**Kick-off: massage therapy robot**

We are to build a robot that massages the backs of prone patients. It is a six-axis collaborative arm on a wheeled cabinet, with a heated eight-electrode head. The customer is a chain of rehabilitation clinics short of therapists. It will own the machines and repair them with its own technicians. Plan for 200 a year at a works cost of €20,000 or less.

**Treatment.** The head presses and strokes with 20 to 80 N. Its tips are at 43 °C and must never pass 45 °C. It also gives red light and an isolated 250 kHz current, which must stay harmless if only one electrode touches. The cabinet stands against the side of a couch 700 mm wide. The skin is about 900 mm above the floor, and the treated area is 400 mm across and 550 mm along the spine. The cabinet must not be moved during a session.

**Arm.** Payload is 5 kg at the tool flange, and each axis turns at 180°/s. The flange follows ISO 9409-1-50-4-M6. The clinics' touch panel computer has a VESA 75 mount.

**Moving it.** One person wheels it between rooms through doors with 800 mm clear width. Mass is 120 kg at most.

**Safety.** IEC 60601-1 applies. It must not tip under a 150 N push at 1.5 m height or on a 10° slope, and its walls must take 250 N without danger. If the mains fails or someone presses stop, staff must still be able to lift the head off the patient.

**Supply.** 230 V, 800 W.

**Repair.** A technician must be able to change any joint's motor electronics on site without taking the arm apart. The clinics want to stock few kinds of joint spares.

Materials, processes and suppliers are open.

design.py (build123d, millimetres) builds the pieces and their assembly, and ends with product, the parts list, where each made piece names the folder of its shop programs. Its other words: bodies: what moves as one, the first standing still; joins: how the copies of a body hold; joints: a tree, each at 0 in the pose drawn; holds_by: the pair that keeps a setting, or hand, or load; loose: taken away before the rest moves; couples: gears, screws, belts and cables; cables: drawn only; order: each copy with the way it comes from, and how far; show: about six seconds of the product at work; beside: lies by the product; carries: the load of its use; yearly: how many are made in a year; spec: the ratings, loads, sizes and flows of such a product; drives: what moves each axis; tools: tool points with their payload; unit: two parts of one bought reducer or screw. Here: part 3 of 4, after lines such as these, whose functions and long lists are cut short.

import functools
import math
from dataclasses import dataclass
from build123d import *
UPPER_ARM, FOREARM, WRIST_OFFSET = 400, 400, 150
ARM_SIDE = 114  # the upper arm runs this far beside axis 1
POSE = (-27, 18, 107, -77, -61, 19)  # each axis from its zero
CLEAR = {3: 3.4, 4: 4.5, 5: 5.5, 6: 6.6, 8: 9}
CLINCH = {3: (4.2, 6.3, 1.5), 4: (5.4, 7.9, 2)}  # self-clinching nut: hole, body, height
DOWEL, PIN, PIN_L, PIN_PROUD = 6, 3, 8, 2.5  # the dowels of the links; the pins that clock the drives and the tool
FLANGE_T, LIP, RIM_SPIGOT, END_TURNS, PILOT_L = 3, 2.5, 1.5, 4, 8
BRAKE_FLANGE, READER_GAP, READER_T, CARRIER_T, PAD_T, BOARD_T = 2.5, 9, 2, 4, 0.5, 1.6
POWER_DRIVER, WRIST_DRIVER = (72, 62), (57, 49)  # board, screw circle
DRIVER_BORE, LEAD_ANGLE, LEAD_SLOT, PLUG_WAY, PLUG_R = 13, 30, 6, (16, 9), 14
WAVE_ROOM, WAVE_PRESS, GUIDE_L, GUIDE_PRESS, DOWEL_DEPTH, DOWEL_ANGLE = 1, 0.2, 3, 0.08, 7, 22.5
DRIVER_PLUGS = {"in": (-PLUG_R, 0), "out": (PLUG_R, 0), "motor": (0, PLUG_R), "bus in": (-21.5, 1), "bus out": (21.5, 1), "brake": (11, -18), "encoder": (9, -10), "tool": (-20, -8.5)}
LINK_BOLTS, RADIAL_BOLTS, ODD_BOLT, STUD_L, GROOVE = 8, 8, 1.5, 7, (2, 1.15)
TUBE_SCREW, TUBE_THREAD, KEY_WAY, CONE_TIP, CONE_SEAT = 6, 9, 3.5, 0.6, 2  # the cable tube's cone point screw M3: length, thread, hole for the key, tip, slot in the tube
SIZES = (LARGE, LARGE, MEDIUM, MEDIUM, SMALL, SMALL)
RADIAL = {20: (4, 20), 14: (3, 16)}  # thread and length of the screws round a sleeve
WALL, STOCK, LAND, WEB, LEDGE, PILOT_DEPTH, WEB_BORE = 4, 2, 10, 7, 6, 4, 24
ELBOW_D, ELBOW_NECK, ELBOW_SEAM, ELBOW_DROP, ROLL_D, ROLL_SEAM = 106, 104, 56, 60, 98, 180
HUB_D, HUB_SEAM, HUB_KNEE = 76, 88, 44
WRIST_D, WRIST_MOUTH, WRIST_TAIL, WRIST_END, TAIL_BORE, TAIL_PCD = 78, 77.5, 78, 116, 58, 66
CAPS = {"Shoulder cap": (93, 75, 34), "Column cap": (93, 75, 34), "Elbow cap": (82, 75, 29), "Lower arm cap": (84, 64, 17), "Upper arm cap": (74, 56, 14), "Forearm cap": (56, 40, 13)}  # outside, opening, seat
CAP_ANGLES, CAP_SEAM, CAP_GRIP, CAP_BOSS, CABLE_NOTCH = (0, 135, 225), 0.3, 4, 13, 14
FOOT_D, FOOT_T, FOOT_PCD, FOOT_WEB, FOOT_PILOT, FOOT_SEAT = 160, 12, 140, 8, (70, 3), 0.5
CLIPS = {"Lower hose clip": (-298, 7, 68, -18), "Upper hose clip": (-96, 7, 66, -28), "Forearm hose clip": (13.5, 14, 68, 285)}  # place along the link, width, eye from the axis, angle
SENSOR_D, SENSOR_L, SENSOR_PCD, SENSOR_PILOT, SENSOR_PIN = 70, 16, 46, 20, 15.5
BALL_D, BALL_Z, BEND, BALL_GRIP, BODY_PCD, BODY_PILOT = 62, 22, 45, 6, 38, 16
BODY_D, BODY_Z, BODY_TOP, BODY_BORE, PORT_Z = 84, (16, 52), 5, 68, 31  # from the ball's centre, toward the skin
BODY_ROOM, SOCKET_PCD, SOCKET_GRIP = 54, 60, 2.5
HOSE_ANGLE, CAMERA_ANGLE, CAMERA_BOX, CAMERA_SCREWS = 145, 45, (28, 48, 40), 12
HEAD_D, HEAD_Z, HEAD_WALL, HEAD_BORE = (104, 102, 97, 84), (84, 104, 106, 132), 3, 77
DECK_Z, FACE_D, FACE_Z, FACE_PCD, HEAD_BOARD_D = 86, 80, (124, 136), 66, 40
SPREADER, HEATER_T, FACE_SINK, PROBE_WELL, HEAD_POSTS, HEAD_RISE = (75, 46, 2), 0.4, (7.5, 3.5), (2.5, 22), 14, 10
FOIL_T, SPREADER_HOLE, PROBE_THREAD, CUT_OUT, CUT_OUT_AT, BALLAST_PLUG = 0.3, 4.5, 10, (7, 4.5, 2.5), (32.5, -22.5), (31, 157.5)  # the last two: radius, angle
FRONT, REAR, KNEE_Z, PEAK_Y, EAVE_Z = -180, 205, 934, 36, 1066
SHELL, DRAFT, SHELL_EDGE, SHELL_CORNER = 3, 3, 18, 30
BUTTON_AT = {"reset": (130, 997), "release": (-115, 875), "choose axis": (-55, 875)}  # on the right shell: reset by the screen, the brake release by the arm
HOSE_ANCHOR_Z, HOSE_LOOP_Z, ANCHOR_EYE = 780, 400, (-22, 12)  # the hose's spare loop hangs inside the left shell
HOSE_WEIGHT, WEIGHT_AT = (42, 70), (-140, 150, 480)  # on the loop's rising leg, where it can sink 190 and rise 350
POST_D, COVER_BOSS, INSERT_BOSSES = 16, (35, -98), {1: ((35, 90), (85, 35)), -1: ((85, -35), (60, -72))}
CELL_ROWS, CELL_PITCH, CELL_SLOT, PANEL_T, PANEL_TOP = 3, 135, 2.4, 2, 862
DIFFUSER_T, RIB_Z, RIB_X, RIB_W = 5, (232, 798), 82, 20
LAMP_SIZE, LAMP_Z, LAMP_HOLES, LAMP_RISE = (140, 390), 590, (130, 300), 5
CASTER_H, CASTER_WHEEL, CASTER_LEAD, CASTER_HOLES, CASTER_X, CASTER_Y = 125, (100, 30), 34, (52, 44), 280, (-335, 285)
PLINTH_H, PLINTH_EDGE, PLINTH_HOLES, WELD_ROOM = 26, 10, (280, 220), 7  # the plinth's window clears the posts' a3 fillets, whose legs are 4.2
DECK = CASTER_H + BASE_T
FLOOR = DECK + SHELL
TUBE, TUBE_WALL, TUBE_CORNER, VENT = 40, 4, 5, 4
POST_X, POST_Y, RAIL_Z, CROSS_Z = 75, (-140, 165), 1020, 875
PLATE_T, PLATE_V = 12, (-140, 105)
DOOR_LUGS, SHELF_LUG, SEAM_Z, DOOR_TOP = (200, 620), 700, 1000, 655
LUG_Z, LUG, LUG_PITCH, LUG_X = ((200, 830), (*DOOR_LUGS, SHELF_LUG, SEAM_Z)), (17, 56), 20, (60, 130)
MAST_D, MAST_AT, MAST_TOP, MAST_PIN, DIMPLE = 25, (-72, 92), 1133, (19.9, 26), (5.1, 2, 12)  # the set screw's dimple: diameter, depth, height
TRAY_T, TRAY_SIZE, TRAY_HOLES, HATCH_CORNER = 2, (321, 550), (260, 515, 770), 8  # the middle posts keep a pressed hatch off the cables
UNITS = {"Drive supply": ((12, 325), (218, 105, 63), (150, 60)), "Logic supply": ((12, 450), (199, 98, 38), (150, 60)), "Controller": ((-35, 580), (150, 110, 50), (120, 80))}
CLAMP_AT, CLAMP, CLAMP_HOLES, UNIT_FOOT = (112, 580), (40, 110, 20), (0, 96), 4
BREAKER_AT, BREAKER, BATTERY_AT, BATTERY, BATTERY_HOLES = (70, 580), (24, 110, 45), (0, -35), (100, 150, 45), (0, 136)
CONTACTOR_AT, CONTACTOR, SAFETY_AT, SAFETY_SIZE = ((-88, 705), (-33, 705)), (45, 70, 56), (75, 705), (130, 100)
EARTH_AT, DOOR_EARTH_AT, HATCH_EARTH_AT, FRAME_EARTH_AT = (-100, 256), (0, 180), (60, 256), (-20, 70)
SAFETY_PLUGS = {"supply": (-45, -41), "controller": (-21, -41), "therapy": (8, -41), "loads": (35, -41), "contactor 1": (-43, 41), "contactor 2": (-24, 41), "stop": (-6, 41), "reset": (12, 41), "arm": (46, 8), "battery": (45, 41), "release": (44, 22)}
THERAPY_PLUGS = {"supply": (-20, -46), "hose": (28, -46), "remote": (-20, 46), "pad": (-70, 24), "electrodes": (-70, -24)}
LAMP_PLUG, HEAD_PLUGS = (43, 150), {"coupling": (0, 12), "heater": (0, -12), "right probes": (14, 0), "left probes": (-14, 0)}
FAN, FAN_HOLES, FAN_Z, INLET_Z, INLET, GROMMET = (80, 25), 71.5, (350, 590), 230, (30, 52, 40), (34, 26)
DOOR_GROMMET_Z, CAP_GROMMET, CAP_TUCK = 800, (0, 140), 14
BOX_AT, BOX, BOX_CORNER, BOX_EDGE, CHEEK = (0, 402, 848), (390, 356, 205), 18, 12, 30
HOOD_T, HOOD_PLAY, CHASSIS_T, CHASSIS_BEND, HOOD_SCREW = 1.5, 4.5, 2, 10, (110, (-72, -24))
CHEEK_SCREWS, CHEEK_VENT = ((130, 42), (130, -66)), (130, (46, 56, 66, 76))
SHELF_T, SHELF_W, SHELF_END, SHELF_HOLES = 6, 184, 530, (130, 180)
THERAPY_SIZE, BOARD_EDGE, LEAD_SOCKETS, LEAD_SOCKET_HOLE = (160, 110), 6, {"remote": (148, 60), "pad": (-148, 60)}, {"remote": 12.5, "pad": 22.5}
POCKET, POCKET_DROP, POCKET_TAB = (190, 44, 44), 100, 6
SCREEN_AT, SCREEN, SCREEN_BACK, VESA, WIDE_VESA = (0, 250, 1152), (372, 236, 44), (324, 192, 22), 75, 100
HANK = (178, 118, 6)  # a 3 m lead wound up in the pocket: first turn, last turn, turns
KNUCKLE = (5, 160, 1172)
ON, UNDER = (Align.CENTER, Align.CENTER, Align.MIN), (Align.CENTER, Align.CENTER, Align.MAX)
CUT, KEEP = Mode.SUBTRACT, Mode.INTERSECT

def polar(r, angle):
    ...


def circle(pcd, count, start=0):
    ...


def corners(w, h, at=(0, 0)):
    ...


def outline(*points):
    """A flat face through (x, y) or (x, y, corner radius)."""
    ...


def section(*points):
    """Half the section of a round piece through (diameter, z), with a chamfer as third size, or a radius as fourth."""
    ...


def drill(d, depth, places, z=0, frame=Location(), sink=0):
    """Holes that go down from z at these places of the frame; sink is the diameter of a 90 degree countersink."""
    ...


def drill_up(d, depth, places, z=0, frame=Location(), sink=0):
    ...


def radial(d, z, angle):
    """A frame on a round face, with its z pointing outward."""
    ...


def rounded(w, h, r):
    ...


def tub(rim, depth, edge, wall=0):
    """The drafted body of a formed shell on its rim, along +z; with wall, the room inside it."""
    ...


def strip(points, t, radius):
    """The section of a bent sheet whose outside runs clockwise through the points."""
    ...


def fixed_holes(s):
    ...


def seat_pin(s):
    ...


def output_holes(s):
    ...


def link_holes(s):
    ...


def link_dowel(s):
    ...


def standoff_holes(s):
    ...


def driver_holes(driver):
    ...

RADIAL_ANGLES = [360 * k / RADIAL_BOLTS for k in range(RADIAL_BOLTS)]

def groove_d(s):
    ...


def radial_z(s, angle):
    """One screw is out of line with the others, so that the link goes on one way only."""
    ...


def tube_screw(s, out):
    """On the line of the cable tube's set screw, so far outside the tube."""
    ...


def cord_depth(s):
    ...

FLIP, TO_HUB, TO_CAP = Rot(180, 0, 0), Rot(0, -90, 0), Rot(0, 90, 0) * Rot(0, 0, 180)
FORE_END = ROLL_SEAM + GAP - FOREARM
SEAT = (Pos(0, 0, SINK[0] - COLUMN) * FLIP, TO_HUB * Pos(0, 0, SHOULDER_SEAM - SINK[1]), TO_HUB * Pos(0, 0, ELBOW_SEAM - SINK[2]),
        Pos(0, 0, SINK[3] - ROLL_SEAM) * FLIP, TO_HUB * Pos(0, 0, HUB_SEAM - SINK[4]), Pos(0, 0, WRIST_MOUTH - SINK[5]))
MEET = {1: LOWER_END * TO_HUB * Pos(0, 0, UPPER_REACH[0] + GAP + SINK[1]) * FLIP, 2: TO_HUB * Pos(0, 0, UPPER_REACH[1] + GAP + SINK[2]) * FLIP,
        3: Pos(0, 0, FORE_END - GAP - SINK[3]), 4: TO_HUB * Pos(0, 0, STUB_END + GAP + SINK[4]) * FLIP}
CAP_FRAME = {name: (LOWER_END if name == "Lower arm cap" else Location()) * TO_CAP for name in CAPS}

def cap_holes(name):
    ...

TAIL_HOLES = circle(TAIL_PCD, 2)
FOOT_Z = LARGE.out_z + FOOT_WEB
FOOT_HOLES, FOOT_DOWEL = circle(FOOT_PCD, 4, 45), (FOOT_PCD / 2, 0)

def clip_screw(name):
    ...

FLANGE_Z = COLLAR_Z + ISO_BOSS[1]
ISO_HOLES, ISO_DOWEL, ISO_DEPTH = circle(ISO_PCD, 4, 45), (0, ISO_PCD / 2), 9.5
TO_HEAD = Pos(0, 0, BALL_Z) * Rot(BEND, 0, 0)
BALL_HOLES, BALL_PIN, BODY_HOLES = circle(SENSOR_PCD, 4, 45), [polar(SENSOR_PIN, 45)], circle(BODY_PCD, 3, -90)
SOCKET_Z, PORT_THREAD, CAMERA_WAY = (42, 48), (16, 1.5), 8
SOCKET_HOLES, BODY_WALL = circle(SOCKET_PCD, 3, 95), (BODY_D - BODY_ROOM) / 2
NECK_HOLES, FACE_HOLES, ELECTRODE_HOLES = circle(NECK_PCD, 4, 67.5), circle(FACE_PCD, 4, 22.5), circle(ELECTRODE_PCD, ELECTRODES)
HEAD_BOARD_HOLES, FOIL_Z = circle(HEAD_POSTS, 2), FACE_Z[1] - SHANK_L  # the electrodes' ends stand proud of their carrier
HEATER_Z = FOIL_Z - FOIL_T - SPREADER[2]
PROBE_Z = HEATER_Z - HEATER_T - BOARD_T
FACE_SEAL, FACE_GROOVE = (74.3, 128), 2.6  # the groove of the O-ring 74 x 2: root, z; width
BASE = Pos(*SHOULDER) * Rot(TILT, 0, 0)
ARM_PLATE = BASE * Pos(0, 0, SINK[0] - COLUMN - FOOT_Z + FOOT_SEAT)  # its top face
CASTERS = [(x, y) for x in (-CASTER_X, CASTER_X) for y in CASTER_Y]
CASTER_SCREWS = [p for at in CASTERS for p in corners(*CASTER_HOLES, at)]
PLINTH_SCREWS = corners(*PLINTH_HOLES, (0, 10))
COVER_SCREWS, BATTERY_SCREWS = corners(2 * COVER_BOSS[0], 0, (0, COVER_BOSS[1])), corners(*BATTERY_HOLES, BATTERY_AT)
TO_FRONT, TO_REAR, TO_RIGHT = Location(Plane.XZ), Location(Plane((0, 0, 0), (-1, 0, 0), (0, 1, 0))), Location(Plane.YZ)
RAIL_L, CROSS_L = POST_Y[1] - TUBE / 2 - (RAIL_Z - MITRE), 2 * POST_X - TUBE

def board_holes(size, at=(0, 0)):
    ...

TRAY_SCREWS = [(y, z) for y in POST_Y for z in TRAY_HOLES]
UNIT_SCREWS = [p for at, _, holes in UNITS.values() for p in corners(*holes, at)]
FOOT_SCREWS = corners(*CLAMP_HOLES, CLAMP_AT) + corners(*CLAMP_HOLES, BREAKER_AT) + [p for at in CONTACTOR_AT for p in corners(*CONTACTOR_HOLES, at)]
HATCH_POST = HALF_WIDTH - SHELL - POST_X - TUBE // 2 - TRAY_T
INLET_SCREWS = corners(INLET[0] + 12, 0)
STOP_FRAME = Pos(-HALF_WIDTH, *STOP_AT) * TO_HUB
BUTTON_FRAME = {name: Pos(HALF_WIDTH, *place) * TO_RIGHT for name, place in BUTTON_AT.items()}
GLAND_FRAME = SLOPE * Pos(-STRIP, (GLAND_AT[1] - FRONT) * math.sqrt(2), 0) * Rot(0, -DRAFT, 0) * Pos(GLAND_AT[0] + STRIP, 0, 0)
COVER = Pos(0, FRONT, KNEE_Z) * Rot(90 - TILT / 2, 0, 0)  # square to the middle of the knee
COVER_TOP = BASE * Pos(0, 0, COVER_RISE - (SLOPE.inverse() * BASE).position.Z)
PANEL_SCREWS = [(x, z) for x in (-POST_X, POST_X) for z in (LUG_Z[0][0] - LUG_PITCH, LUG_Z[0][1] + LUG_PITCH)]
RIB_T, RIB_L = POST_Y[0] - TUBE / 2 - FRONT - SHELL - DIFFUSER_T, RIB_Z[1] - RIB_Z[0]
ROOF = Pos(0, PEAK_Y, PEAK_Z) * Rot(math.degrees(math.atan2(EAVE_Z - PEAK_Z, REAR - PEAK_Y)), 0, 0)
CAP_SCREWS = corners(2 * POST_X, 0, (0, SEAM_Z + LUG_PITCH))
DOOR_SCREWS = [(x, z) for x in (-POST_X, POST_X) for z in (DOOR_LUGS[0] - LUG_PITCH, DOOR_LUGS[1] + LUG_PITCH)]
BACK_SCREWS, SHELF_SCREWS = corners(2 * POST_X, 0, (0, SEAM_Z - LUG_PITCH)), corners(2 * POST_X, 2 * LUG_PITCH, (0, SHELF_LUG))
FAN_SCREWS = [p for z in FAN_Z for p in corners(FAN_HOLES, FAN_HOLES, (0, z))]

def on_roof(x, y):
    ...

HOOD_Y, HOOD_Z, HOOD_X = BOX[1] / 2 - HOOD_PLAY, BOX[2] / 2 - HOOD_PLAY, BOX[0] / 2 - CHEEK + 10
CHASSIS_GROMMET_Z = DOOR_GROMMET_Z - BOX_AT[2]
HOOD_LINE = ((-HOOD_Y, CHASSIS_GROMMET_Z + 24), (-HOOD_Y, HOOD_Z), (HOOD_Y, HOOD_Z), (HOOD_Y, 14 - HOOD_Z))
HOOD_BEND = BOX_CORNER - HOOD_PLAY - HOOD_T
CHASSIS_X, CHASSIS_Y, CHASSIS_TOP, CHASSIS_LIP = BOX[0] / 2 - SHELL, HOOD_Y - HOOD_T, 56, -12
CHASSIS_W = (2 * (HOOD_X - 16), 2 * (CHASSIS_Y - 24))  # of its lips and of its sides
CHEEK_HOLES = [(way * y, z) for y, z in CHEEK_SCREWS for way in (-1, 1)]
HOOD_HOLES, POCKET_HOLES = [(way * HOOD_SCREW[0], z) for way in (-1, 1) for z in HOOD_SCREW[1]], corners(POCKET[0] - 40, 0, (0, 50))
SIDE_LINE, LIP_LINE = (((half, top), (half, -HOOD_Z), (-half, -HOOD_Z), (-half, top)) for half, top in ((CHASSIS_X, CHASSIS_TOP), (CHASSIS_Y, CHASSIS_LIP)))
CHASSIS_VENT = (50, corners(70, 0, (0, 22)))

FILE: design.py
SHELF_Z, FLOOR_SCREWS = BOX_AT[2] - HOOD_Z, corners(*SHELF_HOLES)
SHELF_LINE = ((REAR, SHELF_LUG - 2 * LUG_PITCH), (REAR, SHELF_Z), (SHELF_END, SHELF_Z))


def make_shelf():
    """Bracket under the therapy box."""
    with BuildPart() as part:
        extrude(Plane.YZ.offset(-SHELF_W / 2) * strip(SHELF_LINE, SHELF_T, SHELF_T), SHELF_W)
        drill(CLEAR[4], SHELF_T, SHELF_SCREWS, REAR + SHELF_T, TO_REAR)
        drill(CLEAR[4], SHELF_T, [(x, y + BOX_AT[1]) for x, y in FLOOR_SCREWS], SHELF_Z)
    return part.part


def make_chassis():
    """Floor, sides and lips of the therapy box."""
    z, t = -HOOD_Z, CHASSIS_T
    with BuildPart() as part:
        extrude(Plane.XZ.offset(-CHASSIS_W[1] / 2) * strip(SIDE_LINE, t, CHASSIS_BEND), CHASSIS_W[1])
        extrude(Plane.YZ.offset(-CHASSIS_W[0] / 2) * strip(LIP_LINE, t, CHASSIS_BEND), CHASSIS_W[0])
        for turn in (0, 180):
            drill(CLINCH[4][0], t, CHEEK_HOLES, CHASSIS_X, Rot(0, 0, turn) * TO_RIGHT)
            drill(CHASSIS_VENT[0], t, CHASSIS_VENT[1], CHASSIS_X, Rot(0, 0, turn) * TO_RIGHT)
        drill(CLINCH[4][0], t, HOOD_HOLES, CHASSIS_Y, TO_REAR)
        drill(GROMMET[0], t, [(0, CHASSIS_GROMMET_Z)], CHASSIS_Y, TO_FRONT)
        drill(CLINCH[4][0], t, FLOOR_SCREWS, z + t)
        drill(CLINCH[3][0], t, board_holes(THERAPY_SIZE), z + t)
        for lead, place in LEAD_SOCKETS.items():
            drill(LEAD_SOCKET_HOLE[lead], t, [place], z + t)
    return part.part


def make_hood():
    """Screwed from behind; its front ends above the cables, so that it comes off in place."""
    with BuildPart() as part:
        extrude(Plane.YZ.offset(-HOOD_X) * strip(HOOD_LINE, HOOD_T, HOOD_BEND), 2 * HOOD_X)
        drill(CLEAR[5], HOOD_T, HOOD_HOLES, HOOD_Y, TO_REAR)
        drill(CLINCH[3][0], HOOD_T, POCKET_HOLES, HOOD_Y, TO_REAR)
    return part.part


def cheek_rim():
    return rounded(*BOX[1:], BOX_CORNER)


def make_cheek():
    with BuildPart() as part:
        add(tub(cheek_rim(), CHEEK, BOX_EDGE))
        add(tub(cheek_rim(), CHEEK, BOX_EDGE, SHELL), mode=CUT)
        with BuildSketch(Plane.XY.offset(CHEEK)):
            with Locations(*[(0, z) for z in CHEEK_VENT[1]]):
                SlotOverall(CHEEK_VENT[0], 6)
        extrude(amount=-SHELL, mode=CUT)
        drill(CLEAR[4], SHELL, CHEEK_HOLES, CHEEK)
    return part.part


POCKET_Y = POCKET_HOLES[0][1] - POCKET_DROP
POCKET_LINE = ((POCKET_HOLES[0][1] + 12, 0), (POCKET_Y, 0), (POCKET_Y, POCKET[1]), (POCKET_Y + POCKET[2], POCKET[1]))
POCKET_ENDS = ((POCKET[0] / 2 + POCKET_TAB, POCKET_Y + 20), (POCKET[0] / 2 + POCKET_TAB, POCKET_Y), (-POCKET[0] / 2 - POCKET_TAB, POCKET_Y), (-POCKET[0] / 2 - POCKET_TAB, POCKET_Y + 20))


def make_pocket():
    """Holds the remote and the return pad on the box's back."""
    with BuildPart() as part:
        extrude(Plane.YZ.offset(-POCKET[0] / 2) * strip(POCKET_LINE, HOOD_T, HOOD_T), POCKET[0])
        extrude(Plane.XY.offset(POCKET_TAB) * strip(POCKET_ENDS, HOOD_T, HOOD_T), POCKET[1] - 2 * POCKET_TAB)
        drill(CLEAR[3], HOOD_T, POCKET_HOLES, HOOD_T)
    return part.part


def make_remote():
    with BuildPart() as part:
        extrude(rounded(46, 120, 12), 20)
        with Locations((0, 40, 20)):
            Cylinder(9, 2, align=ON)
        with Locations((0, 5, 20)), GridLocations(20, 18, 2, 2):
            Cylinder(5, 1, align=ON)
    return part.part


def make_return_pad():
    with BuildPart() as part:
        extrude(rounded(120, 110, 12), 8)
    return part.part


# ================================================================ screen and its arm, bought; z points from the screen's back to its glass
def make_screen():
    (w, h, t), (back_w, back_h, rise) = SCREEN, SCREEN_BACK
    with BuildPart() as part:
        loft([rounded(back_w, back_h, 12), Pos(0, 0, rise) * rounded(w, h, 10)])
        fillet(part.faces().sort_by(Axis.Z)[0].edges(), 10)
        extrude(Pos(0, 0, rise) * rounded(w, h, 10), t - rise)
        extrude(Pos(0, 0, rise + 4) * (rounded(w + 2, h + 2, 11) - rounded(w - 2, h - 2, 9)), 1, dir=(0, 0, 1), mode=CUT)
        extrude(Pos(0, 0, t - 2) * rounded(w - 20, h - 20, 3), 2, mode=CUT)
        with Locations((0, -68, 0)):
            Box(w, 1.2, 1, align=ON, mode=CUT)
        vents = [p for x in (-136, 136) for z in (22, -16) for p in [(x, z)] + [(x + u, z + v) for u, v in circle(14, 6) + circle(28, 12)]]
        drill_up(3.6, 2, vents)
        drill_up(3, rise, [(x + u, 106 + v) for x in (-136, 136) for u, v in [(0, 0), *circle(14, 6)]])
        drill_up(5, 18, [(x, z) for x in (-172, 172) for z in (50, -45)] + [(-85, 106), (85, 106)])
        drill_up(4, 8, corners(VESA, VESA))
    return part.part


def make_screen_glass():
    with BuildPart() as part:
        extrude(Pos(0, 0, SCREEN[2] - 2) * rounded(SCREEN[0] - 22.4, SCREEN[1] - 22.4, 2), 2)
    return part.part


ARM_LINE = Vector(*KNUCKLE) - Vector(*MAST_AT, MAST_TOP + 14)
TILT_AT = Vector(0, SCREEN_AT[1] - 28, SCREEN_AT[2])


def make_screen_arm():
    """Socket, two links and the axle of the tilting head; its origin is the mast's shoulder."""
    root, knuckle, axle = Vector(0, 0, 14), Vector(0, 0, 14) + ARM_LINE, TILT_AT - Vector(*MAST_AT, MAST_TOP)
    with BuildPart() as part:
        revolve(section((0, 0), (34, 0), (34, 32, 0, 4), (0, 32)), Axis.Z)
        for a, b, wide in ((root, knuckle, 24), (knuckle, axle, 20)):
            extrude(Plane(a, (b - a).cross(Vector(0, 0, 1)), b - a) * rounded(wide, 22, 6), (b - a).length)
        with Locations(knuckle):
            Cylinder(16, 34)
        with Locations(Pos(axle) * TO_RIGHT):
            Cylinder(15, 26)
            Cylinder(4, 40)
        drill_up(MAST_PIN[0] + 0.1, MAST_PIN[1] + 1, [(0, 0)])
        drill(5, 9, [(0, 0)], frame=radial(34, DIMPLE[2], 180))
    return part.part


def make_screen_bracket():
    with BuildPart() as part:
        with BuildSketch():
            Rectangle(VESA, VESA)
            for angle in (45, 135):
                SlotCenterToCenter(WIDE_VESA * math.sqrt(2), 20, rotation=angle)
        extrude(amount=-3)
        for x in (-17.1, 13.1):
            extrude(Plane.YZ.offset(x) * outline((-20, -2), (-12, -40, 11), (12, -40, 11), (20, -2)), 4)
        drill(8.1, 40, [(0, -28)], 20, TO_RIGHT)
        drill(CLEAR[4], 3, corners(VESA, VESA) + corners(WIDE_VESA, WIDE_VESA))
    return part.part


AXIS1 = BASE * Rot(0, 0, POSE[0])
AXIS2 = AXIS1 * Rot(POSE[1], 0, 0)
AXIS3 = AXIS2 * Pos(0, 0, UPPER_ARM) * Rot(POSE[2], 0, 0)
AXIS4 = AXIS3 * Rot(0, 0, POSE[3])
AXIS5 = AXIS4 * Pos(WRIST_OFFSET, 0, FOREARM) * Rot(POSE[4], 0, 0)
AXIS6 = AXIS5 * Rot(0, 0, POSE[5])
CHAIN = ("cart", "shoulder", "upper arm", "elbow", "forearm", "wrist", "tool")
LINK = dict(zip(CHAIN, (Location(), AXIS1, AXIS2 * Pos(-ARM_SIDE, 0, UPPER_ARM) * Rot(0, 0, 180), AXIS3 * FLIP, AXIS4 * Pos(0, 0, FOREARM) * Rot(0, 0, 180), AXIS5, AXIS6)))
HOUSED_IN = ("shoulder", "shoulder", "elbow", "elbow", "forearm", "wrist")
DRIVES = ("cart", "upper arm", "upper arm", "forearm", "wrist", "tool")
FIXED = [LINK[body] * seat for body, seat in zip(HOUSED_IN, SEAT)]
OUTPUT = [BASE * SEAT[0], *[LINK[DRIVES[axis]] * MEET[axis] for axis in (1, 2, 3, 4)], AXIS6 * SEAT[5] * Rot(0, 0, 45)]
SENSOR = OUTPUT[5] * Pos(0, 0, FLANGE_Z)
BALL = SENSOR * Pos(0, 0, SENSOR_L) * Rot(0, 0, -45)
HEAD = BALL * TO_HEAD


# ================================================================ every copy's place and body, its joins, and the order of assembly
PLACES, BODIES, JOINS = {}, {name: [] for name in CHAIN}, []
UP, DOWN = (0, 0, 1), (0, 0, -1)


def put(piece, body, *places):
    """Notes copies of a piece, and gives their names."""
    known = PLACES.setdefault(piece, [])
    names = [f"{piece}-{len(known) + k + 1}" for k in range(len(places))]
    known += places
    BODIES.setdefault(body, []).extend(names)
    return names


def at(frame, places, z=0, turn=Location()):
    return [frame * Pos(*p, z) * turn for p in places]


def join(kind, copies, to):
    JOINS.extend([copy, to[0], kind] for copy in copies)


def point(frame, *p):
    return [round(v, 3) for v in (frame * Pos(*p or (0, 0, 0))).position]


def way(frame, direction=UP):
    return [round(v, 6) for v in (frame * Pos(*direction)).position - frame.position]


def step(copies, frame=Location(), direction=UP, travel=200):
    return {"put": copies, "from": way(frame, direction), "travel": travel}


def screws(kind, d, length, body, places, travel=None):
    """One step: screws that all go in the same way."""
    return step(put(f"{kind} screw M{d}x{length}", body, *places), places[0], travel=travel or length + 12)


def pressed(piece, places, sheet, direction=UP):
    """One step: self-clinching fasteners that go into a sheet."""
    fasteners = put(piece, "cart", *places)
    join("press", fasteners, sheet)
    return step(fasteners, places[0], direction, 15)


def group(name, steps, frame, direction=UP, travel=250):
    return [{"group": name, "steps": steps}, step(["@" + name], frame, direction, travel)]

def drive(axis):
    """A joint drive, built on the bench and slid into its link."""
    s, fixed, out, case, driven, rotor = SIZES[axis], FIXED[axis], OUTPUT[axis], HOUSED_IN[axis], DRIVES[axis], f"rotor {axis + 1}"
    part = lambda piece, body, frame=fixed: put(f"{piece} {s.size}", body, frame)
    housing, stator, shaft, magnets, cover = part("Motor housing", case), part("Stator", case), part("Motor shaft", rotor), part("Rotor", rotor), part("Bearing plate", case)
    rear, front = ([put(f"Bearing {s.bearing[0]} {name}", body, fixed * Pos(0, 0, z)) for name, body in (("outer", case), ("inner", rotor))] for z in (s.wall_z - s.bearing[3], s.front_z))
    seal, cam = part("Lip seal", case, fixed * Pos(0, 0, s.rim_z + RIM_SPIGOT)), part("Wave generator", rotor)
    reducer = part("Flexspline", case) + part("Roller outer ring", case) + part("Roller inner ring", driven, out) + part("Circular spline", driven, out) + cam
    plate = put("Wrist collar", driven, out) if axis == 5 else part("Sleeve plate" if axis > 2 else "Output plate", driven, out)
    tube, nose_seal = part("Cable tube", driven, out * Pos(0, 0, s.tube_z)), part("Nose seal", driven, out * Pos(0, 0, s.plate_z) * FLIP)
    disc, motor_ring, output_ring = part("Brake disc", rotor), part("Motor encoder ring", rotor), part("Output encoder ring", driven, out)
    carrier, guide = (part(piece, case, fixed * Pos(0, 0, s.reader_z - READER_T) * FLIP) for piece in ("Driver carrier", "Guide bush"))
    board, pad = ("Power driver board", "Power thermal pad") if s.driver == POWER_DRIVER else ("Driver board", "Thermal pad")
    board, bush = put(board, case, DRIVER[axis]), put("Snap bush", case, DRIVER[axis])
    dowel = put("Dowel 6x12", driven, *at(out, link_dowel(s), s.out_z - DOWEL_DEPTH)) if axis < 3 else []
    pin = put("Dowel 3x8", case, *at(fixed, seat_pin(s), PIN_PROUD - PIN_L))
    for kind, copies, to in (("glue", stator, housing), ("glue", front[0], cover), ("press", seal, cover), ("glue", magnets + motor_ring, shaft), ("press", rear[1] + front[1] + cam + disc, shaft),
                             ("glue", output_ring, tube), ("press", dowel + nose_seal, plate), ("press", pin, BODIES[case]), ("press", guide, carrier), ("snap", bush, board)):
        join(kind, copies, to)
    steps = [
        {"put": housing}, step(part("Wave spring", case, fixed * Pos(0, 0, s.wall_z - s.bearing[3] - WAVE_ROOM)), fixed), step(stator, fixed),
        *group(f"rotor shaft {axis + 1}", [{"put": shaft}, step(magnets, fixed, DOWN), step(rear[0] + rear[1], fixed, DOWN), step(front[0] + front[1], fixed)], fixed),
        *group(f"bearing plate {axis + 1}", [{"put": cover}, step(seal, fixed), step(put(f"O-ring {groove_d(s) - 2}x1.5", case, fixed * Pos(0, 0, s.rim_z - GROOVE[1] / 2)), fixed)], fixed),
        step(reducer, fixed),
        step(part("Brake", case) + disc, fixed, DOWN),
        step(put(f"Standoff M3x{s.standoff}", case, *at(fixed, standoff_holes(s), s.back_z - BRAKE_FLANGE, FLIP)), fixed, DOWN),
        step(motor_ring, fixed, DOWN),
        *group(f"cable tube {axis + 1}", [{"put": tube}, step(output_ring, fixed, DOWN)], fixed, DOWN),
        step(part("Encoder reader", case), fixed, DOWN),
        *group(f"carrier {axis + 1}", [{"put": carrier}, step(guide, fixed)], fixed, DOWN),
        screws("Sunk", 3, 12, case, at(fixed, standoff_holes(s), s.carrier_z, FLIP)),
        step(put(pad, case, fixed * Pos(0, 0, s.carrier_z) * FLIP), fixed, DOWN),
        step(board, fixed, DOWN),
        screws("Cap", 3, 5, case, at(DRIVER[axis], driver_holes(s.driver), BOARD_T)),
        step(bush, fixed, DOWN, 20),
    ]
    ends = [
        step(put("O-ring {}x{}".format(*s.cord), driven, out * Pos(0, 0, s.plate_z - cord_depth(s) / 2)), fixed),
        *group(f"output {axis + 1}", [{"put": plate}, step(nose_seal, fixed, DOWN), *([step(dowel, fixed)] if dowel else [])], fixed),
        screws("Cap", s.fixed[2], s.output[1], driven, at(out, output_holes(s), s.plate_z + s.output[2]), 40),
        screws("Cone set", 3, TUBE_SCREW, driven, [out * tube_screw(s, TUBE_SCREW - (CONE_SEAT - CONE_TIP) / 2)], 50),
    ]
    if axis == 5:
        wiper = put("Wrist seal", case, fixed)
        join("glue", wiper, BODIES[case])
        ends.insert(0, step(wiper, fixed))
    MOTORS.append((stator + magnets, cam + [reducer[0 if case != CHAIN[axis] else 3]]))
    on_bench, in_link = ([], ends) if axis == 5 else (ends, [])  # the tool flange covers its drive's screws
    return [step(pin, fixed, travel=60), *group(f"drive {axis + 1}", steps + on_bench, fixed), screws("Cap", s.fixed[2], s.fixed[3], case, at(fixed, fixed_holes(s), s.heads_z), 70), *in_link]


def link_screws(axis, web):
    s = SIZES[axis]
    return screws("Cap", s.plate[3], 16 if web == WEB else 20, DRIVES[axis], at(OUTPUT[axis], link_holes(s), s.out_z + web), 70)


def sleeve_screws(axis, d):
    s = SIZES[axis]
    return [screws("Sunk", *RADIAL[s.size], DRIVES[axis], [OUTPUT[axis] * radial(d - 0.6, radial_z(s, angle), angle)]) for angle in RADIAL_ANGLES]


def cap(name, body):
    frame = LINK[body] * CAP_FRAME[name]
    return [step(put(name, body, LINK[body]), frame, travel=80), screws("Cap", 3, 10, body, at(frame, cap_holes(name), CAPS[name][2] + CAP_GRIP), 45)]


def clip(name, body):
    frame = CLIP_FRAME[name]
    band = put(name, body, frame)
    join("clamp", band, BODIES[body])
    return [{"put": band, "in_place": "opened"}, step(put("Tapping screw 2.9x13", body, frame * clip_screw(name)), frame * clip_screw(name), travel=30)]


def board_on_standoffs(piece, frame, holes, sheet=None):
    """The standoffs are clinched into a 2 mm sheet, or screwed into the frame."""
    standoffs = pressed("Clinch standoff M3x8", at(frame, holes, -2), sheet, DOWN) if sheet else step(put(f"Standoff M3x{LAMP_RISE}", "cart", *at(frame, holes)), frame, travel=40)
    rise = 6 if sheet else LAMP_RISE
    return [standoffs, step(put(piece, "cart", frame * Pos(0, 0, rise)), frame, travel=60), screws("Cap", 3, rise, "cart", at(frame, holes, rise + BOARD_T))]


def grommet(frame, t):
    return step(put(f"Grommet for {t} mm", "cart", frame * Pos(0, 0, -t)), frame, travel=12)


def earth(frame, sheet=None, t=SHELL):
    """An earth point on bare metal: a clinched stud with a lock nut in a sheet, a screw in the frame."""
    stack, top = [step(put(piece, "cart", frame * Pos(0, 0, z)), frame, travel=20) for piece, z in (("Toothed washer", 0), ("Earth lug", 0.5))], frame * Pos(0, 0, 1.3)
    if sheet:
        return [pressed("Clinch stud M4x10", [frame * Pos(0, 0, -t)], sheet, DOWN), *stack, step(put("Lock nut M4", "cart", top), frame, travel=20)]
    return [*stack, screws("Button", 4, 8, "cart", [top])]


def frame_steps():
    base = put("Base plate", "cart", Pos(0, 0, CASTER_H))
    posts = [put(f"{end} post {hand}", "cart", Pos(side * POST_X, y, DECK)) for end, y in zip(("Front", "Rear"), POST_Y) for hand, side in (("left", -1), ("right", 1))]
    cross = put("Cross rail", "cart", *[Location(Plane((-CROSS_L / 2, y, z), (0, -1, 0), (1, 0, 0))) for y, z in zip(POST_Y, (CROSS_Z, RAIL_Z))])
    rails = put("Top rail", "cart", *[Location(Plane((x, POST_Y[1] - TUBE / 2, RAIL_Z), (-1, 0, 0), (0, -1, 0))) for x in (-POST_X, POST_X)])
    plate, mast = put("Arm plate", "cart", ARM_PLATE), put("Mast", "cart", Pos(*MAST_AT, RAIL_Z + TUBE / 2))
    # MAG fillet and butt welds all round
    join("weld", sum(posts, []), base)
    join("weld", posts[0] + posts[1], cross[:1])
    join("weld", posts[2] + posts[3], cross[1:])
    join("weld", posts[2] + mast, rails[:1])
    join("weld", posts[3], rails[1:])
    join("weld", posts[0] + posts[1] + rails, plate)
    steps = [{"put": base}, step(sum(posts, [])), step(cross), step(rails), step(plate, ARM_PLATE), step(mast)]
    under = Pos(0, 0, CASTER_H)
    steps += [step(put("Caster fork", "cart", under * Pos(x, y)) + put("Caster wheel", f"wheel {k + 1}", AXLES[k]), direction=DOWN, travel=60) for k, (x, y) in enumerate(CASTERS)]
    steps += [screws("Cap", 6, 12, "cart", at(under, CASTER_SCREWS, -3, FLIP), 14), *earth(FRAME_EARTH)]
    steps += [step(put("Battery", "cart", BATTERY_FRAME), direction=(1, 0, 0), travel=300), screws("Button", 4, 10, "cart", at(Location(), BATTERY_SCREWS, DECK + UNIT_FOOT))]
    steps += [step(put("Plinth", "cart", Pos(0, 0, FLOOR - PLINTH_H)), travel=1100), screws("Button", 4, 10, "cart", at(Location(), PLINTH_SCREWS, FLOOR))]
    return steps + [step(put("Hose anchor", "cart", ANCHOR), ANCHOR), screws("Button", 4, 8, "cart", [ANCHOR * Pos(0, 0, 2)]), step(put("Hose weight", "cart", Pos(*WEIGHT_AT)), ANCHOR)]


def electric_steps():
    units = [put(name, "cart", TRAY * Pos(*where))[0] for name, (where, _, _) in UNITS.items()]
    sheet, on_feet = put("Tray", "cart", TRAY * Pos(0, 0, -TRAY_T)), put("Brake resistor", "cart", TRAY * Pos(*CLAMP_AT)) + put("Circuit breaker", "cart", TRAY * Pos(*BREAKER_AT)) + put("Contactor", "cart", *at(TRAY, CONTACTOR_AT))
    tray = [{"put": sheet}, pressed("Clinch nut M4", at(TRAY, FOOT_SCREWS, -TRAY_T, FLIP), sheet), *earth(TRAY * Pos(*EARTH_AT), sheet, TRAY_T), *board_on_standoffs("Safety board", SAFETY, board_holes(SAFETY_SIZE), sheet),
            step(units + on_feet, TRAY), screws("Button", 4, 6, "cart", at(TRAY, UNIT_SCREWS, -TRAY_T, FLIP)), screws("Button", 4, 10, "cart", at(TRAY, FOOT_SCREWS, UNIT_FOOT), 60)]
    return [*group("tray", tray, TRAY), step(put(f"Standoff M4x{HATCH_POST}", "cart", *at(TRAY, TRAY_SCREWS)), TRAY), *board_on_standoffs("Lamp board", LAMP, corners(*LAMP_HOLES))]


def shell_steps():
    steps = []
    for name, side in (("Left shell", -1), ("Right shell", 1)):
        shell, faces = put(name, "cart", Location()), []
        for frame, x, y, heights in ((TO_FRONT, side, -POST_Y[0], LUG_Z[0]), (TO_REAR, -side, POST_Y[1], LUG_Z[1])):
            faces.append(at(frame, [(x * POST_X, z) for z in heights], y + TUBE / 2, Rot(0, 0, 90 - 90 * x)))
        lugs = put("Lug", "cart", *faces[0], *faces[1])
        join("glue", lugs, shell)
        built = [{"put": shell}, step(lugs, direction=(-side, 0, 0), travel=100)]
        if side < 0:
            built += [step(put("Stop switch", "cart", STOP_FRAME) + put("Stop button", "stop button", STOP_FRAME), STOP_FRAME), step(put("Panel nut M22", "cart", STOP_FRAME * Pos(0, 0, -SHELL)), STOP_FRAME, DOWN),
                      step(bush := put("Hose bush", "cart", GLAND_FRAME), GLAND_FRAME)]
            join("snap", bush, shell)
        else:
            for (use, frame), (fixed, moving) in zip(BUTTON_FRAME.items(), (("Push switch", "Push button"), ("Release switch", "Release button"), ("Selector switch", "Selector knob"))):
                built += [step(put(fixed, "cart", frame) + put(moving, f"{use} button", frame), frame), step(put("Panel nut M22", "cart", frame * Pos(0, 0, -SHELL)), frame, DOWN)]
        steps += [*group(name.lower(), built, Location(), (side, 0, 0)), *[screws("Cap", 4, 16, "cart", [f * Pos(0, 0, 10) for f in face]) for face in faces]]
    hatch = put("Hatch", "cart", HATCH)
    steps += [*group("hatch", [{"put": hatch}, *earth(HATCH_EARTH, hatch)], HATCH), screws("Button", 4, 10, "cart", at(HATCH, TRAY_SCREWS, SHELL))]
    front = TO_FRONT * Pos(0, 0, -FRONT - SHELL)
    panel, diffuser = put("Light panel", "cart", front), put("Diffuser", "cart", front * Pos(0, 0, -DIFFUSER_T))
    ribs = put("Panel rib", "cart", *[Pos(x, POST_Y[0] - (TUBE + RIB_T) / 2, RIB_Z[0]) for x in (-RIB_X, RIB_X)])
    join("glue", diffuser, panel)
    join("glue", ribs, diffuser)
    steps += [*group("light panel", [{"put": panel}, step(diffuser, front, DOWN), step(ribs, front, DOWN)], front), screws("Button", 4, 25, "cart", at(front, PANEL_SCREWS, PANEL_T))]
    steps += [*group("roof", [{"put": put("Roof", "cart", Location())}, grommet(ROOF_GROMMET, SHELL)], Location()), screws("Button", 4, 25, "cart", at(DOOR, CAP_SCREWS))]
    dowel = put("Dowel 6x20", "cart", ARM_PLATE * Pos(*FOOT_DOWEL, -10))
    join("press", dowel, ["Arm plate-1"])
    cover, posts, inserts = put("Top cover", "cart", COVER), put("Cover post", "cart", *at(ARM_PLATE, COVER_SCREWS)), put("Insert M4x6", "cart", *at(ARM_PLATE, COVER_SCREWS, 0, FLIP))
    join("glue", posts, cover)
    JOINS.extend([insert, post, "press"] for insert, post in zip(inserts, posts))  # the knurled inserts are melted in
    steps += [step(dowel, ARM_PLATE), *group("top cover", [{"put": cover}, step(posts, ARM_PLATE, DOWN), step(inserts, ARM_PLATE, DOWN)], ARM_PLATE)]
    return steps + [screws("Cap", 4, 20, "cart", at(ARM_PLATE, COVER_SCREWS, -PLATE_T, FLIP))]


def cover_insert(name, side):
    places = at(ARM_PLATE, [(way * x, y) for x, y in INSERT_BOSSES[side] for way in (-1, 1)])
    cover, posts, magnets = put(name, "cart", COVER_TOP), put("Cover post", "cart", *places), put("Magnet", "cart", *places)
    join("glue", posts, cover)
    join("magnet", magnets, ["Arm plate-1"])
    JOINS.extend([magnet, post, "glue"] for magnet, post in zip(magnets, posts))
    built = {"group": name.lower(), "steps": [{"put": cover}, step(posts, ARM_PLATE, DOWN), step(magnets, ARM_PLATE, DOWN)]}
    return [built, {"put": ["@" + name.lower()], "path": [way(ARM_PLATE, (0, 0, 50)), way(ARM_PLATE, (0, 130 * side, 0))]}]


def arm_steps():
    """The arm is built and run on its foot at the bench. Its caps go on last, when the trunk is plugged in."""
    shoulder, upper, elbow, forearm, wrist = (put(piece, body, LINK[body]) for piece, body in zip(("Shoulder housing", "Upper arm", "Elbow housing", "Forearm", "Wrist housing"), CHAIN[1:]))
    steps = [{"put": shoulder}, *drive(0), *drive(1), step(put("Foot", "cart", OUTPUT[0]), OUTPUT[0]), link_screws(0, FOOT_WEB + FOOT_PILOT[1])]
    steps += [step(upper, OUTPUT[1], travel=100), link_screws(1, WEB)]
    steps += [*group("elbow", [{"put": elbow}, *drive(2), *drive(3)], OUTPUT[2], DOWN, 100), link_screws(2, WEB)]
    steps += [*group("forearm", [{"put": forearm}, *drive(4)], OUTPUT[3], travel=60), *sleeve_screws(3, ROLL_D)]
    steps += [*group("wrist", [{"put": wrist}, *drive(5)], OUTPUT[4], travel=60), *sleeve_screws(4, HUB_D)]
    dowel = put("Dowel 6x12", "tool", SENSOR * Pos(*ISO_DOWEL, -DOWEL_DEPTH))
    join("press", dowel, ["Wrist collar-1"])
    steps += [step(dowel, SENSOR, travel=40), step(put("Force sensor", "tool", SENSOR), SENSOR, travel=60), screws("Cap", 6, 16, "tool", at(SENSOR, ISO_HOLES, 8))]
    for name, body in zip(CAPS, ("shoulder", "shoulder", "elbow", "upper arm", "upper arm", "forearm")):
        steps += cap(name, body)
    end, lenses, light = put("Wrist cap", "wrist", AXIS5), put("Status lens", "wrist", AXIS5, AXIS5 * Rot(0, 0, 180)), put("Status light", "wrist", AXIS5)
    join("glue", lenses + light, end)
    steps += [*group("wrist cap", [{"put": end}, step(light, AXIS5), step(lenses, AXIS5)], AXIS5, DOWN, 60), screws("Cap", 3, 12, "wrist", at(AXIS5, TAIL_HOLES, -WRIST_TAIL - CAP_GRIP, FLIP), 60)]
    steps += clip("Lower hose clip", "upper arm") + clip("Upper hose clip", "upper arm") + clip("Forearm hose clip", "forearm")
    steps += [step(put("Hose collar", "upper arm", COLLAR_FRAME), COLLAR_FRAME, travel=30)]
    bolts = [{"put": put("Cap screw M8x20", "cart", ARM_PLATE * Pos(x, y, FOOT_T - FOOT_SEAT)), "path": [way(ARM_PLATE, (0, 0, 70)), way(ARM_PLATE, (6 * x, 0, 0))]} for x, y in FOOT_HOLES]
    return [*group("arm", steps, ARM_PLATE, travel=100), *bolts, *cover_insert("Cover insert", 1), *cover_insert("Lower cover insert", -1)]


def tool_steps():
    part = lambda piece, frame=HEAD: put(piece, "tool", frame)
    ball, pin, eye = part("Ball elbow", BALL), put("Dowel 3x8", "tool", *at(BALL, BALL_PIN, -PIN_PROUD)), HEAD * Rot(0, 0, CAMERA_ANGLE)
    steps = [*group("ball elbow", [{"put": ball}, step(pin, BALL, DOWN, 20)], BALL, travel=60), screws("Cap", 4, 12, "tool", at(BALL, BALL_HOLES, BALL_GRIP), 60)]
    housing, camera = part("Camera housing", eye), part("Camera", eye * Pos(BODY_D / 2 + CAMERA_BOX[0] - 12.5, 0, BODY_Z[0] - 1 + CAMERA_BOX[2]))
    steps += [step(part("Tool body"), HEAD, travel=60), screws("Cap", 4, 12, "tool", at(HEAD, BODY_HOLES, BODY_Z[0] + BODY_TOP), 50), step(part("Hose fitting", PORT), PORT, travel=40),
              *group("camera", [{"put": housing}, step(camera, HEAD)], eye, (1, 0, 0), 50),
              *[screws("Cap", 3, 12, "tool", [eye * radial(BODY_D + 10, BODY_Z[0] + BODY_TOP + 3, turn)], 40) for turn in (-CAMERA_SCREWS, CAMERA_SCREWS)],
              step(part("Coupling socket"), HEAD, travel=40), screws("Cap", 3, 8, "tool", at(HEAD, SOCKET_HOLES, SOCKET_Z[0] + SOCKET_GRIP))]
    carrier, electrodes = part("Electrode carrier"), put("Electrode", "tool", *at(HEAD, ELECTRODE_HOLES, FACE_Z[1]))
    foil, spreader, heater = (part(piece, HEAD * Pos(0, 0, z)) for piece, z in (("Insulating foil", FOIL_Z), ("Heat spreader", FOIL_Z - FOIL_T), ("Heater", HEATER_Z)))
    ballast, sunk = part("Ballast board", BALLAST), FACE_Z[1] - FACE_SINK[1]
    stack = [{"put": spreader}, step(foil, HEAD), step(heater, HEAD, DOWN), step(ballast, HEAD, DOWN)]  # laminated on two pins
    face = [{"put": carrier}, step(electrodes, HEAD), *group("heated stack", stack, HEAD, DOWN), step(put("Temperature probe", "tool", *at(HEAD, ELECTRODE_HOLES, PROBE_Z, FLIP)), HEAD, DOWN),
            {"put": part("O-ring 74x2", HEAD * Pos(0, 0, FACE_SEAL[1])), "in_place": "opened"}, step(put(f"Standoff M3x{HEAD_RISE}", "tool", *at(HEAD, HEAD_BOARD_HOLES, FACE_Z[0], FLIP)), HEAD, DOWN),
            step(part("Head board", HEAD_BOARD), HEAD, DOWN), screws("Cap", 3, 6, "tool", at(HEAD_BOARD, HEAD_BOARD_HOLES, 0, FLIP))]
    neck, plug, shell, band = part("Neck"), part("Coupling plug"), part("Head shell"), part("Head band", HEAD * Pos(0, 0, DECK_Z - 1.5))
    head = [{"put": neck}, step(plug, HEAD, DOWN), step(part("Lock ring"), HEAD), *group("head shell", [{"put": shell}, step(band, HEAD, DOWN)], HEAD),
            screws("Cap", 3, 10, "tool", at(HEAD, NECK_HOLES, DECK_Z + HEAD_WALL), 60), *group("face", face, HEAD),
            step(put("Sealing washer M3", "tool", *at(HEAD, FACE_HOLES, sunk)), HEAD, travel=40), step(put("Tapping screw 2.9x16", "tool", *at(HEAD, FACE_HOLES, sunk + 0.5)), HEAD, travel=40)]
    for copies, to in ((camera, housing), (electrodes, carrier), (heater + foil, spreader), (ballast, heater), (plug, neck), (band, shell)):
        join("glue", copies, to)
    return steps + group("head", head, HEAD, travel=80)


def back_steps():
    inside, inlet = DOOR * Pos(0, 0, -SHELL), DOOR * Pos(0, INLET_Z)
    sheet, fans = put("Back door", "cart", inside), put("Fan", "cart", inside * Pos(0, FAN_Z[0]), inside * Pos(0, FAN_Z[1], -FAN[1]) * FLIP)  # in below, out above
    door = [{"put": sheet}, pressed("Clinch nut M3", at(inlet, INLET_SCREWS, -SHELL, FLIP), sheet), *earth(DOOR_EARTH, sheet), step(fans, DOOR, DOWN), screws("Button", 4, 35, "cart", at(DOOR, FAN_SCREWS)),
            step(put("Lock nut M4", "cart", *at(inside, FAN_SCREWS, -FAN[1], FLIP)), DOOR, DOWN, 20), step(put("Mains inlet", "cart", inlet), DOOR), screws("Cap", 3, 8, "cart", at(inlet, INLET_SCREWS, 3))]
    steps = [*group("back panel", [{"put": put("Back panel", "cart", inside)}, grommet(DOOR * Pos(0, DOOR_GROMMET_Z), SHELL)], DOOR), *group("door", door, DOOR),
             screws("Button", 4, 25, "cart", at(DOOR, DOOR_SCREWS + BACK_SCREWS)), step(put("Shelf", "cart", Location()), DOOR), screws("Button", 4, 35, "cart", at(DOOR, SHELF_SCREWS, SHELF_T))]
    rear, sides = CASE * TO_REAR * Pos(0, 0, HOOD_Y), [CASE * Rot(0, 0, turn) * TO_RIGHT * Pos(0, 0, BOX[0] / 2 - CHEEK) for turn in (0, 180)]
    chassis, cover, pocket = put("Chassis", "cart", CASE), put("Hood", "cart", CASE), put("Pocket", "cart", rear)
    nuts = [at(THERAPY, FLOOR_SCREWS), at(rear, HOOD_HOLES, -HOOD_T - CHASSIS_T, FLIP), *[at(side, CHEEK_HOLES, CHEEK - SHELL - CHASSIS_T, FLIP) for side in sides]]
    box = [{"put": chassis}, *[pressed("Clinch nut M4", places, chassis) for places in nuts], *board_on_standoffs("Therapy board", THERAPY, board_holes(THERAPY_SIZE), chassis), grommet(CHASSIS_GROMMET, CHASSIS_T)]
    for frame, kind, thread in zip(at(THERAPY, LEAD_SOCKETS.values(), -CHASSIS_T, FLIP), ("Lead", "Pad"), (12, 22)):
        box += [step(put(f"{kind} socket", "cart", frame) + put(f"{kind} plug", "cart", frame), frame, travel=20), step(put(f"Panel nut M{thread}", "cart", frame * Pos(0, 0, -CHASSIS_T)), THERAPY, travel=20)]
    hood = [{"put": cover}, pressed("Clinch nut M3", at(rear, POCKET_HOLES, -HOOD_T, FLIP), cover), step(pocket, rear), screws("Cap", 3, 6, "cart", at(rear, POCKET_HOLES, HOOD_T))]
    steps += [*group("therapy box", box, Location(), travel=500), screws("Button", 4, 12, "cart", at(CASE, FLOOR_SCREWS, -HOOD_Z - SHELF_T, FLIP)),
              *group("hood", hood, Location(), travel=500), screws("Button", 4, 8, "cart", at(rear, HOOD_HOLES))]
    for side in sides:
        steps += [step(put("Cheek", "cart", side), side), screws("Button", 4, 8, "cart", at(side, CHEEK_HOLES, CHEEK))]
    held = put("Remote", "cart", REMOTE) + put("Return pad", "cart", PAD)
    join("rests", held, pocket)
    mast, screen = Pos(*MAST_AT, MAST_TOP), Pos(*SCREEN_AT) * TO_REAR
    steps += [step(held), step(put("Screen arm", "cart", mast) + put("Screen bracket", "screen", screen)), step(put("Set screw M5x8", "cart", mast * radial(MAST_PIN[0], DIMPLE[2], 180) * Pos(0, 0, 8 - DIMPLE[1])), direction=(-1, 0, 0), travel=20),
              step(put("Screen", "screen", screen) + put("Screen glass", "screen", screen), screen), screws("Button", 4, 10, "screen", at(screen, corners(VESA, VESA), -3, FLIP))]
    join("glue", ["Screen glass-1"], ["Screen-1"])
    cord = put("Cord plug", "cord", inlet * Pos(0, -12, 3))
    return steps + [step(cord, DOOR), step(put("Mains plug", "cart", WALL_PLUG))]


DRIVER = [frame * Pos(0, 0, s.driver_z) * FLIP for frame, s in zip(FIXED, SIZES)]
CLIP_FRAME = {name: (LINK["forearm"] * Pos(0, 0, FORE_END) if name.startswith("Fore") else LINK["upper arm"]) * Pos(0, 0, z) * Rot(0, 0, angle) for name, (z, _, _, angle) in CLIPS.items()}
COLLAR_FRAME = CLIP_FRAME["Upper hose clip"] * Pos(CLIPS["Upper hose clip"][2], 0, CLIPS["Upper hose clip"][1] / 2)
AXLES = [Pos(x, y + CASTER_LEAD, CASTER_WHEEL[0] / 2) * TO_RIGHT for x, y in CASTERS]
TRAY, DOOR, CASE = TO_RIGHT * Pos(0, 0, POST_X + TUBE / 2 + TRAY_T), TO_REAR * Pos(0, 0, REAR), Pos(*BOX_AT)
SAFETY, LAMP, THERAPY = TRAY * Pos(*SAFETY_AT), TO_FRONT * Pos(0, LAMP_Z, TUBE / 2 - POST_Y[0]), CASE * Pos(0, 0, CHASSIS_T - HOOD_Z)
ROOF_GROMMET, CHASSIS_GROMMET = ROOF * Pos(*on_roof(*CAP_GROMMET)), CASE * TO_FRONT * Pos(0, CHASSIS_GROMMET_Z, CHASSIS_Y)
BATTERY_FRAME, ANCHOR = Pos(*BATTERY_AT, DECK), Pos(-POST_X, POST_Y[0]) * radial(TUBE, HOSE_ANCHOR_Z, 180)
HATCH, WALL_PLUG = TRAY * Pos(0, 0, HATCH_POST), Pos(0, 560, 15) * TO_FRONT
DOOR_EARTH, HATCH_EARTH, FRAME_EARTH = DOOR * Pos(*DOOR_EARTH_AT, -SHELL) * FLIP, HATCH * Pos(*HATCH_EARTH_AT) * FLIP, Pos(*FRAME_EARTH_AT, DECK)
POCKET_FLOOR = CASE * TO_REAR * Pos(0, POCKET_Y + HOOD_T, HOOD_Y)
REMOTE, PAD = POCKET_FLOOR * Pos(-66, 60, 10), POCKET_FLOOR * Pos(28, 55, 16)
PORT, HEAD_BOARD = HEAD * radial(BODY_D, PORT_Z, HOSE_ANGLE), HEAD * Pos(0, 0, FACE_Z[0] - HEAD_RISE - BOARD_T)
BALLAST = HEAD * Pos(0, 0, PROBE_Z + BOARD_T) * FLIP
MOTORS = []
# Screws in metal are set with medium thread locker; the cap screws of the drives and links are class 12.9, tightened in the castings to 1.5 (M3), 3.5 (M4), 7 (M5) and 12 N m (M6)
ORDER = frame_steps() + electric_steps() + shell_steps() + arm_steps() + tool_steps() + back_steps()


def copies(name, piece):
    return [place * piece for place in PLACES[name]]


# ================================================================ cables
PLUG_H, SMALL_PLUG_H, WORLD = 19, 9, Location()  # mated plugs, from the board's underside
CONTACT_H = {PLUG_H: 10, SMALL_PLUG_H: 5.5}  # where the wires end inside them
STRANDS = {"red": (0, 1.3), "black": (0, -1.3), "violet": (2.1, 0)}  # the trunk: plus, minus and the bus cable, as they lie in a cable tube


def via(body, frame, *points):
    """Points of a cable in a frame: (x, y, z), or with its heading there as three more sizes."""
    return [[body, point(frame, *p[:3]), *([way(frame, p[3:])] if p[3:] else [])] for p in points]


def cable(d, finish, *stretches):
    return {"d": d, "finish": f"{finish} rubber", "through": sum(stretches, [])}


def arch(start, plug, top):
    """A lead that comes up through a board and bows over into a plug."""
    a, b = Vector(*start), Vector(*plug)
    return [(*list(a + (b - a) * share)[:2], z) for share, z in ((0.12, 0.4 * top), (0.42, top), (0.75, top + 3), (1, top))]


def wire_d(axis):
    """FEP wire of 1.5 or 0.75 mm2."""
    return 2.2 if SIZES[axis].driver == POWER_DRIVER else 1.6


def drive_leads(axis):
    """Three phase wires, the pairs of brake and winding thermistor, and the encoder's cable, side by side through the lead slots to the driver."""
    s, leads, (u, v) = SIZES[axis], [], DRIVER_PLUGS["motor"]
    phases = [((u + 3 * k, v), wire_d(axis), finish, polar(0.6 * wire_d(axis), 120 * k), s.stack_z - END_TURNS, PLUG_H) for k, finish in zip((-1, 0, 1), ("brown", "black", "grey"))]
    thin = ((DRIVER_PLUGS["brake"], 2, "blue", (2.8, 2), s.back_z - 1, SMALL_PLUG_H), (DRIVER_PLUGS["brake"], 1, "white", (1, 2.2), s.stack_z - END_TURNS, SMALL_PLUG_H),
            (DRIVER_PLUGS["encoder"], 2, "grey", (2.8, -2), s.reader_z - 1, SMALL_PLUG_H))
    for plug, d, finish, (out, aside), start, top in (*phases, *thin):
        x, y, _ = Vector(s.lead_r + out, -aside).rotate(Axis.Z, -LEAD_ANGLE)
        leads.append(cable(d, finish, via(HOUSED_IN[axis], DRIVER[axis], (x, y, s.driver_z - start, *UP), (x, y, 0, *UP), *arch((x, y), plug, top), (*plug, CONTACT_H[top]))))
    return leads


def plug_of(axis, plug, strand):
    """From the contact out of the plug's back."""
    place = (*DRIVER_PLUGS["bus " + plug], SMALL_PLUG_H) if strand == "violet" else (DRIVER_PLUGS[plug][0], STRANDS[strand][1], PLUG_H)
    return via(HOUSED_IN[axis], DRIVER[axis], (*place[:2], CONTACT_H[place[2]]), place)


def hollow_shaft(axis, plug, strand):
    """From a driver's plug through the cable tube to the far side of the joint; it twists over the tube's length."""
    x, (u, v), s = DRIVER_PLUGS[plug][0], STRANDS[strand], SIZES[axis]
    bow = [(1.2 * x, -6.5, 11.5), (0.5 * x, -6.5, 11.5)] if strand == "violet" else [(0.8 * x, v, PLUG_H + 4), (0.35 * x, v, PLUG_H + 4), (0, v, PLUG_H - 5)]
    points = plug_of(axis, plug, strand) + via(HOUSED_IN[axis], DRIVER[axis], *bow, (u, v, 0, *DOWN)) + via(DRIVES[axis], FIXED[axis], (u, -v, s.out_z, *UP))
    return points if plug == "out" else [[body, at, *[[-v for v in heading] for heading in rest]] for body, at, *rest in points[::-1]]

def trunk(strand):
    """From driver to driver and on to the force sensor. Each length has its plugs on, and they pass the cable tubes one after the other."""
    aside = {"red": 2.4, "black": 0, "violet": -2.4}[strand]
    through = lambda link, *points: via(link, LINK[link] * Pos(0, aside), *points)
    ways = (
        (plug_of(0, "out", strand), through("shoulder", (18, 0, -105), (34, 0, -68), (45, 0, -42), (48, 0, -25)), plug_of(1, "in", strand)[::-1]),
        (hollow_shaft(1, "out", strand), through("upper arm", (21, 0, 24 - UPPER_ARM, *UP), (18, 0, 90 - UPPER_ARM), (-10, 12, -UPPER_ARM / 2), (12, 0, -80), (14, 0, -28, *UP)), hollow_shaft(2, "in", strand)),
        (plug_of(2, "out", strand), through("elbow", (42, 9, 6), (42, 9, -16), (38, 1, -35), (20, 0, -50), (-5, 0, -53)), plug_of(3, "in", strand)[::-1]),
        (hollow_shaft(3, "out", strand), through("forearm", (-10, 8, -130), (10, 0, -62), (16, 0, -36), (17, 0, -23)), plug_of(4, "in", strand)[::-1]),
        (hollow_shaft(4, "out", strand), through("wrist", (-31.5, 0, -10, *DOWN), (-31, 0, -28), (-23, 0, -37)), plug_of(5, "in", strand)[::-1]),
        (hollow_shaft(5, "out", strand), via("tool", FIXED[5], (STRANDS[strand][0], -STRANDS[strand][1], FLANGE_Z - 3, *UP))),
    )
    return [cable(2.2 if strand == "violet" else wire_d(axis), strand, *stretches) for axis, stretches in enumerate(ways)]


def on_tray(*points):
    return via("cart", TRAY, *points)


def inside(*points):
    return via("cart", WORLD, *points)


def safety(plug, leaving=True):
    return via("cart", SAFETY, (*SAFETY_PLUGS[plug], 6 + CONTACT_H[PLUG_H], *(UP if leaving else DOWN)))


def switch_wire(plug, pin, use, x, y=0):
    """From a pin of a plug on the safety board, counted from its middle, to the terminal at (x, y) on a switch's back."""
    (u, v), (along, high) = SAFETY_PLUGS[plug], BUTTON_AT[use]
    return cable(1.6, "yellow", via("cart", SAFETY, (u + 3 * pin, v, 6 + CONTACT_H[PLUG_H], *UP), (u + 3 * pin, v + 39, 50)), on_tray((along + x + 20, high - 55 + 2 * pin, 24), (along + x, high + y - 16, 18)), via("cart", BUTTON_FRAME[use], (x, y, -46, *UP)))


def therapy(plug, leaving=True):
    return via("cart", THERAPY, (*THERAPY_PLUGS[plug], 6 + CONTACT_H[PLUG_H], *(UP if leaving else DOWN)))


def through_grommets(x, heading, drop=0):
    """Between the cabinet and the therapy box."""
    return inside(*[(x, y, DOOR_GROMMET_Z - drop) for y in (REAR - 20, REAR - 1.5, BOX_AT[1] - CHASSIS_Y + 1, BOX_AT[1] - CHASSIS_Y + 20)][::heading])


def into_hose(x, y):
    """From the middle of the cabinet down into the hose's anchored end."""
    return inside((-100 + x, -20, 850 + y), (-107 + x, -90, 850 + y)) + via("cart", ANCHOR, (-20, ANCHOR_EYE[0] + y, ANCHOR_EYE[1] - x, 1, 0, 0))


def eye(name, body, heading):
    return via(body, CLIP_FRAME[name], (CLIPS[name][2], 0, 0, *heading))


def patient_lead(plug, frame, end, depth):
    """From the therapy board to its socket in the box's floor; from the plug there, 3 m long, to a hank in the pocket."""
    (x, y), (first, last, turns) = LEAD_SOCKETS[plug], HANK
    side = math.copysign(1, x)
    hank = [(*polar((first + (last - first) * k / (8 * turns)) / 2, 90 + side * (90 + 45 * k)), depth) for k in range(8 * turns - 2)]
    return [cable(4, "grey", therapy(plug), via("cart", THERAPY, (x - 45 * side, y, 70), (x, y, 10, *DOWN))),
            cable(4, "grey", via("cart", THERAPY, (x, y, -38, *DOWN), (x - 35 * side, y + 5, -72), (x - 80 * side, y + 70, -60), (x - 25 * side, 205 + depth, -10), (x - 5 * side, 195 + depth, 130)),
                  via("cart", POCKET_FLOOR * Pos(0, first / 2 + 2), (-side * (first / 2 + 25), 35, depth + 3), *hank), via("cart", frame, (end[0] + 15 * side, end[1] + 30, end[2]), (*end, 0, -1, 0)))]


def under_foot(strand):
    return via("cart", FIXED[0], (STRANDS[strand][0], -STRANDS[strand][1], FOOT_Z + 40, *DOWN)) + hollow_shaft(0, "in", strand)


def head_plug(name):
    return via("tool", HEAD_BOARD, (*HEAD_PLUGS[name], BOARD_T - CONTACT_H[SMALL_PLUG_H], *UP))


def probe_lead(k):
    """Each half of the ring has a plug for its four probes."""
    name, (x, y) = "left probes" if 2 <= k < 6 else "right probes", ELECTRODE_HOLES[k]
    u, v = HEAD_PLUGS[name][0], y / 10
    return cable(1.2, "white", via("tool", HEAD, (x, y, PROBE_Z - 5, *DOWN)), via("tool", HEAD_BOARD, ((x + u) / 2, (y + v) / 2, -13), (u, v, BOARD_T - CONTACT_H[SMALL_PLUG_H], *UP)))


CABLES = [
    # mains
    cable(7, "black", inside((0, REAR + 29, INLET_Z - 12, 0, 1, 0), (0, 350, 185), (0, 440, 45), (0, 528, 15, 0, 1, 0))),
    cable(6, "black", inside((-6, REAR - INLET[2], 240, 0, -1, 0), (30, 60, 215), (120, -50, 212)), on_tray((-105, 255, 52), (-90, 290, 18, *DOWN))),
    cable(6, "black", inside((6, REAR - INLET[2], 240, 0, -1, 0), (40, 70, 205), (125, -55, 202)), on_tray((-125, 270, 50), (-115, 380, 58), (-80, 415, 18, *DOWN))),
    cable(3, "#7fae2e", inside((0, REAR - INLET[2], 215, 0, -1, 0), (40, 70, 196), (112, -30, 222)), on_tray((EARTH_AT[0] + 40, EARTH_AT[1] - 3, 6), (EARTH_AT[0] + 13, EARTH_AT[1], 2))),
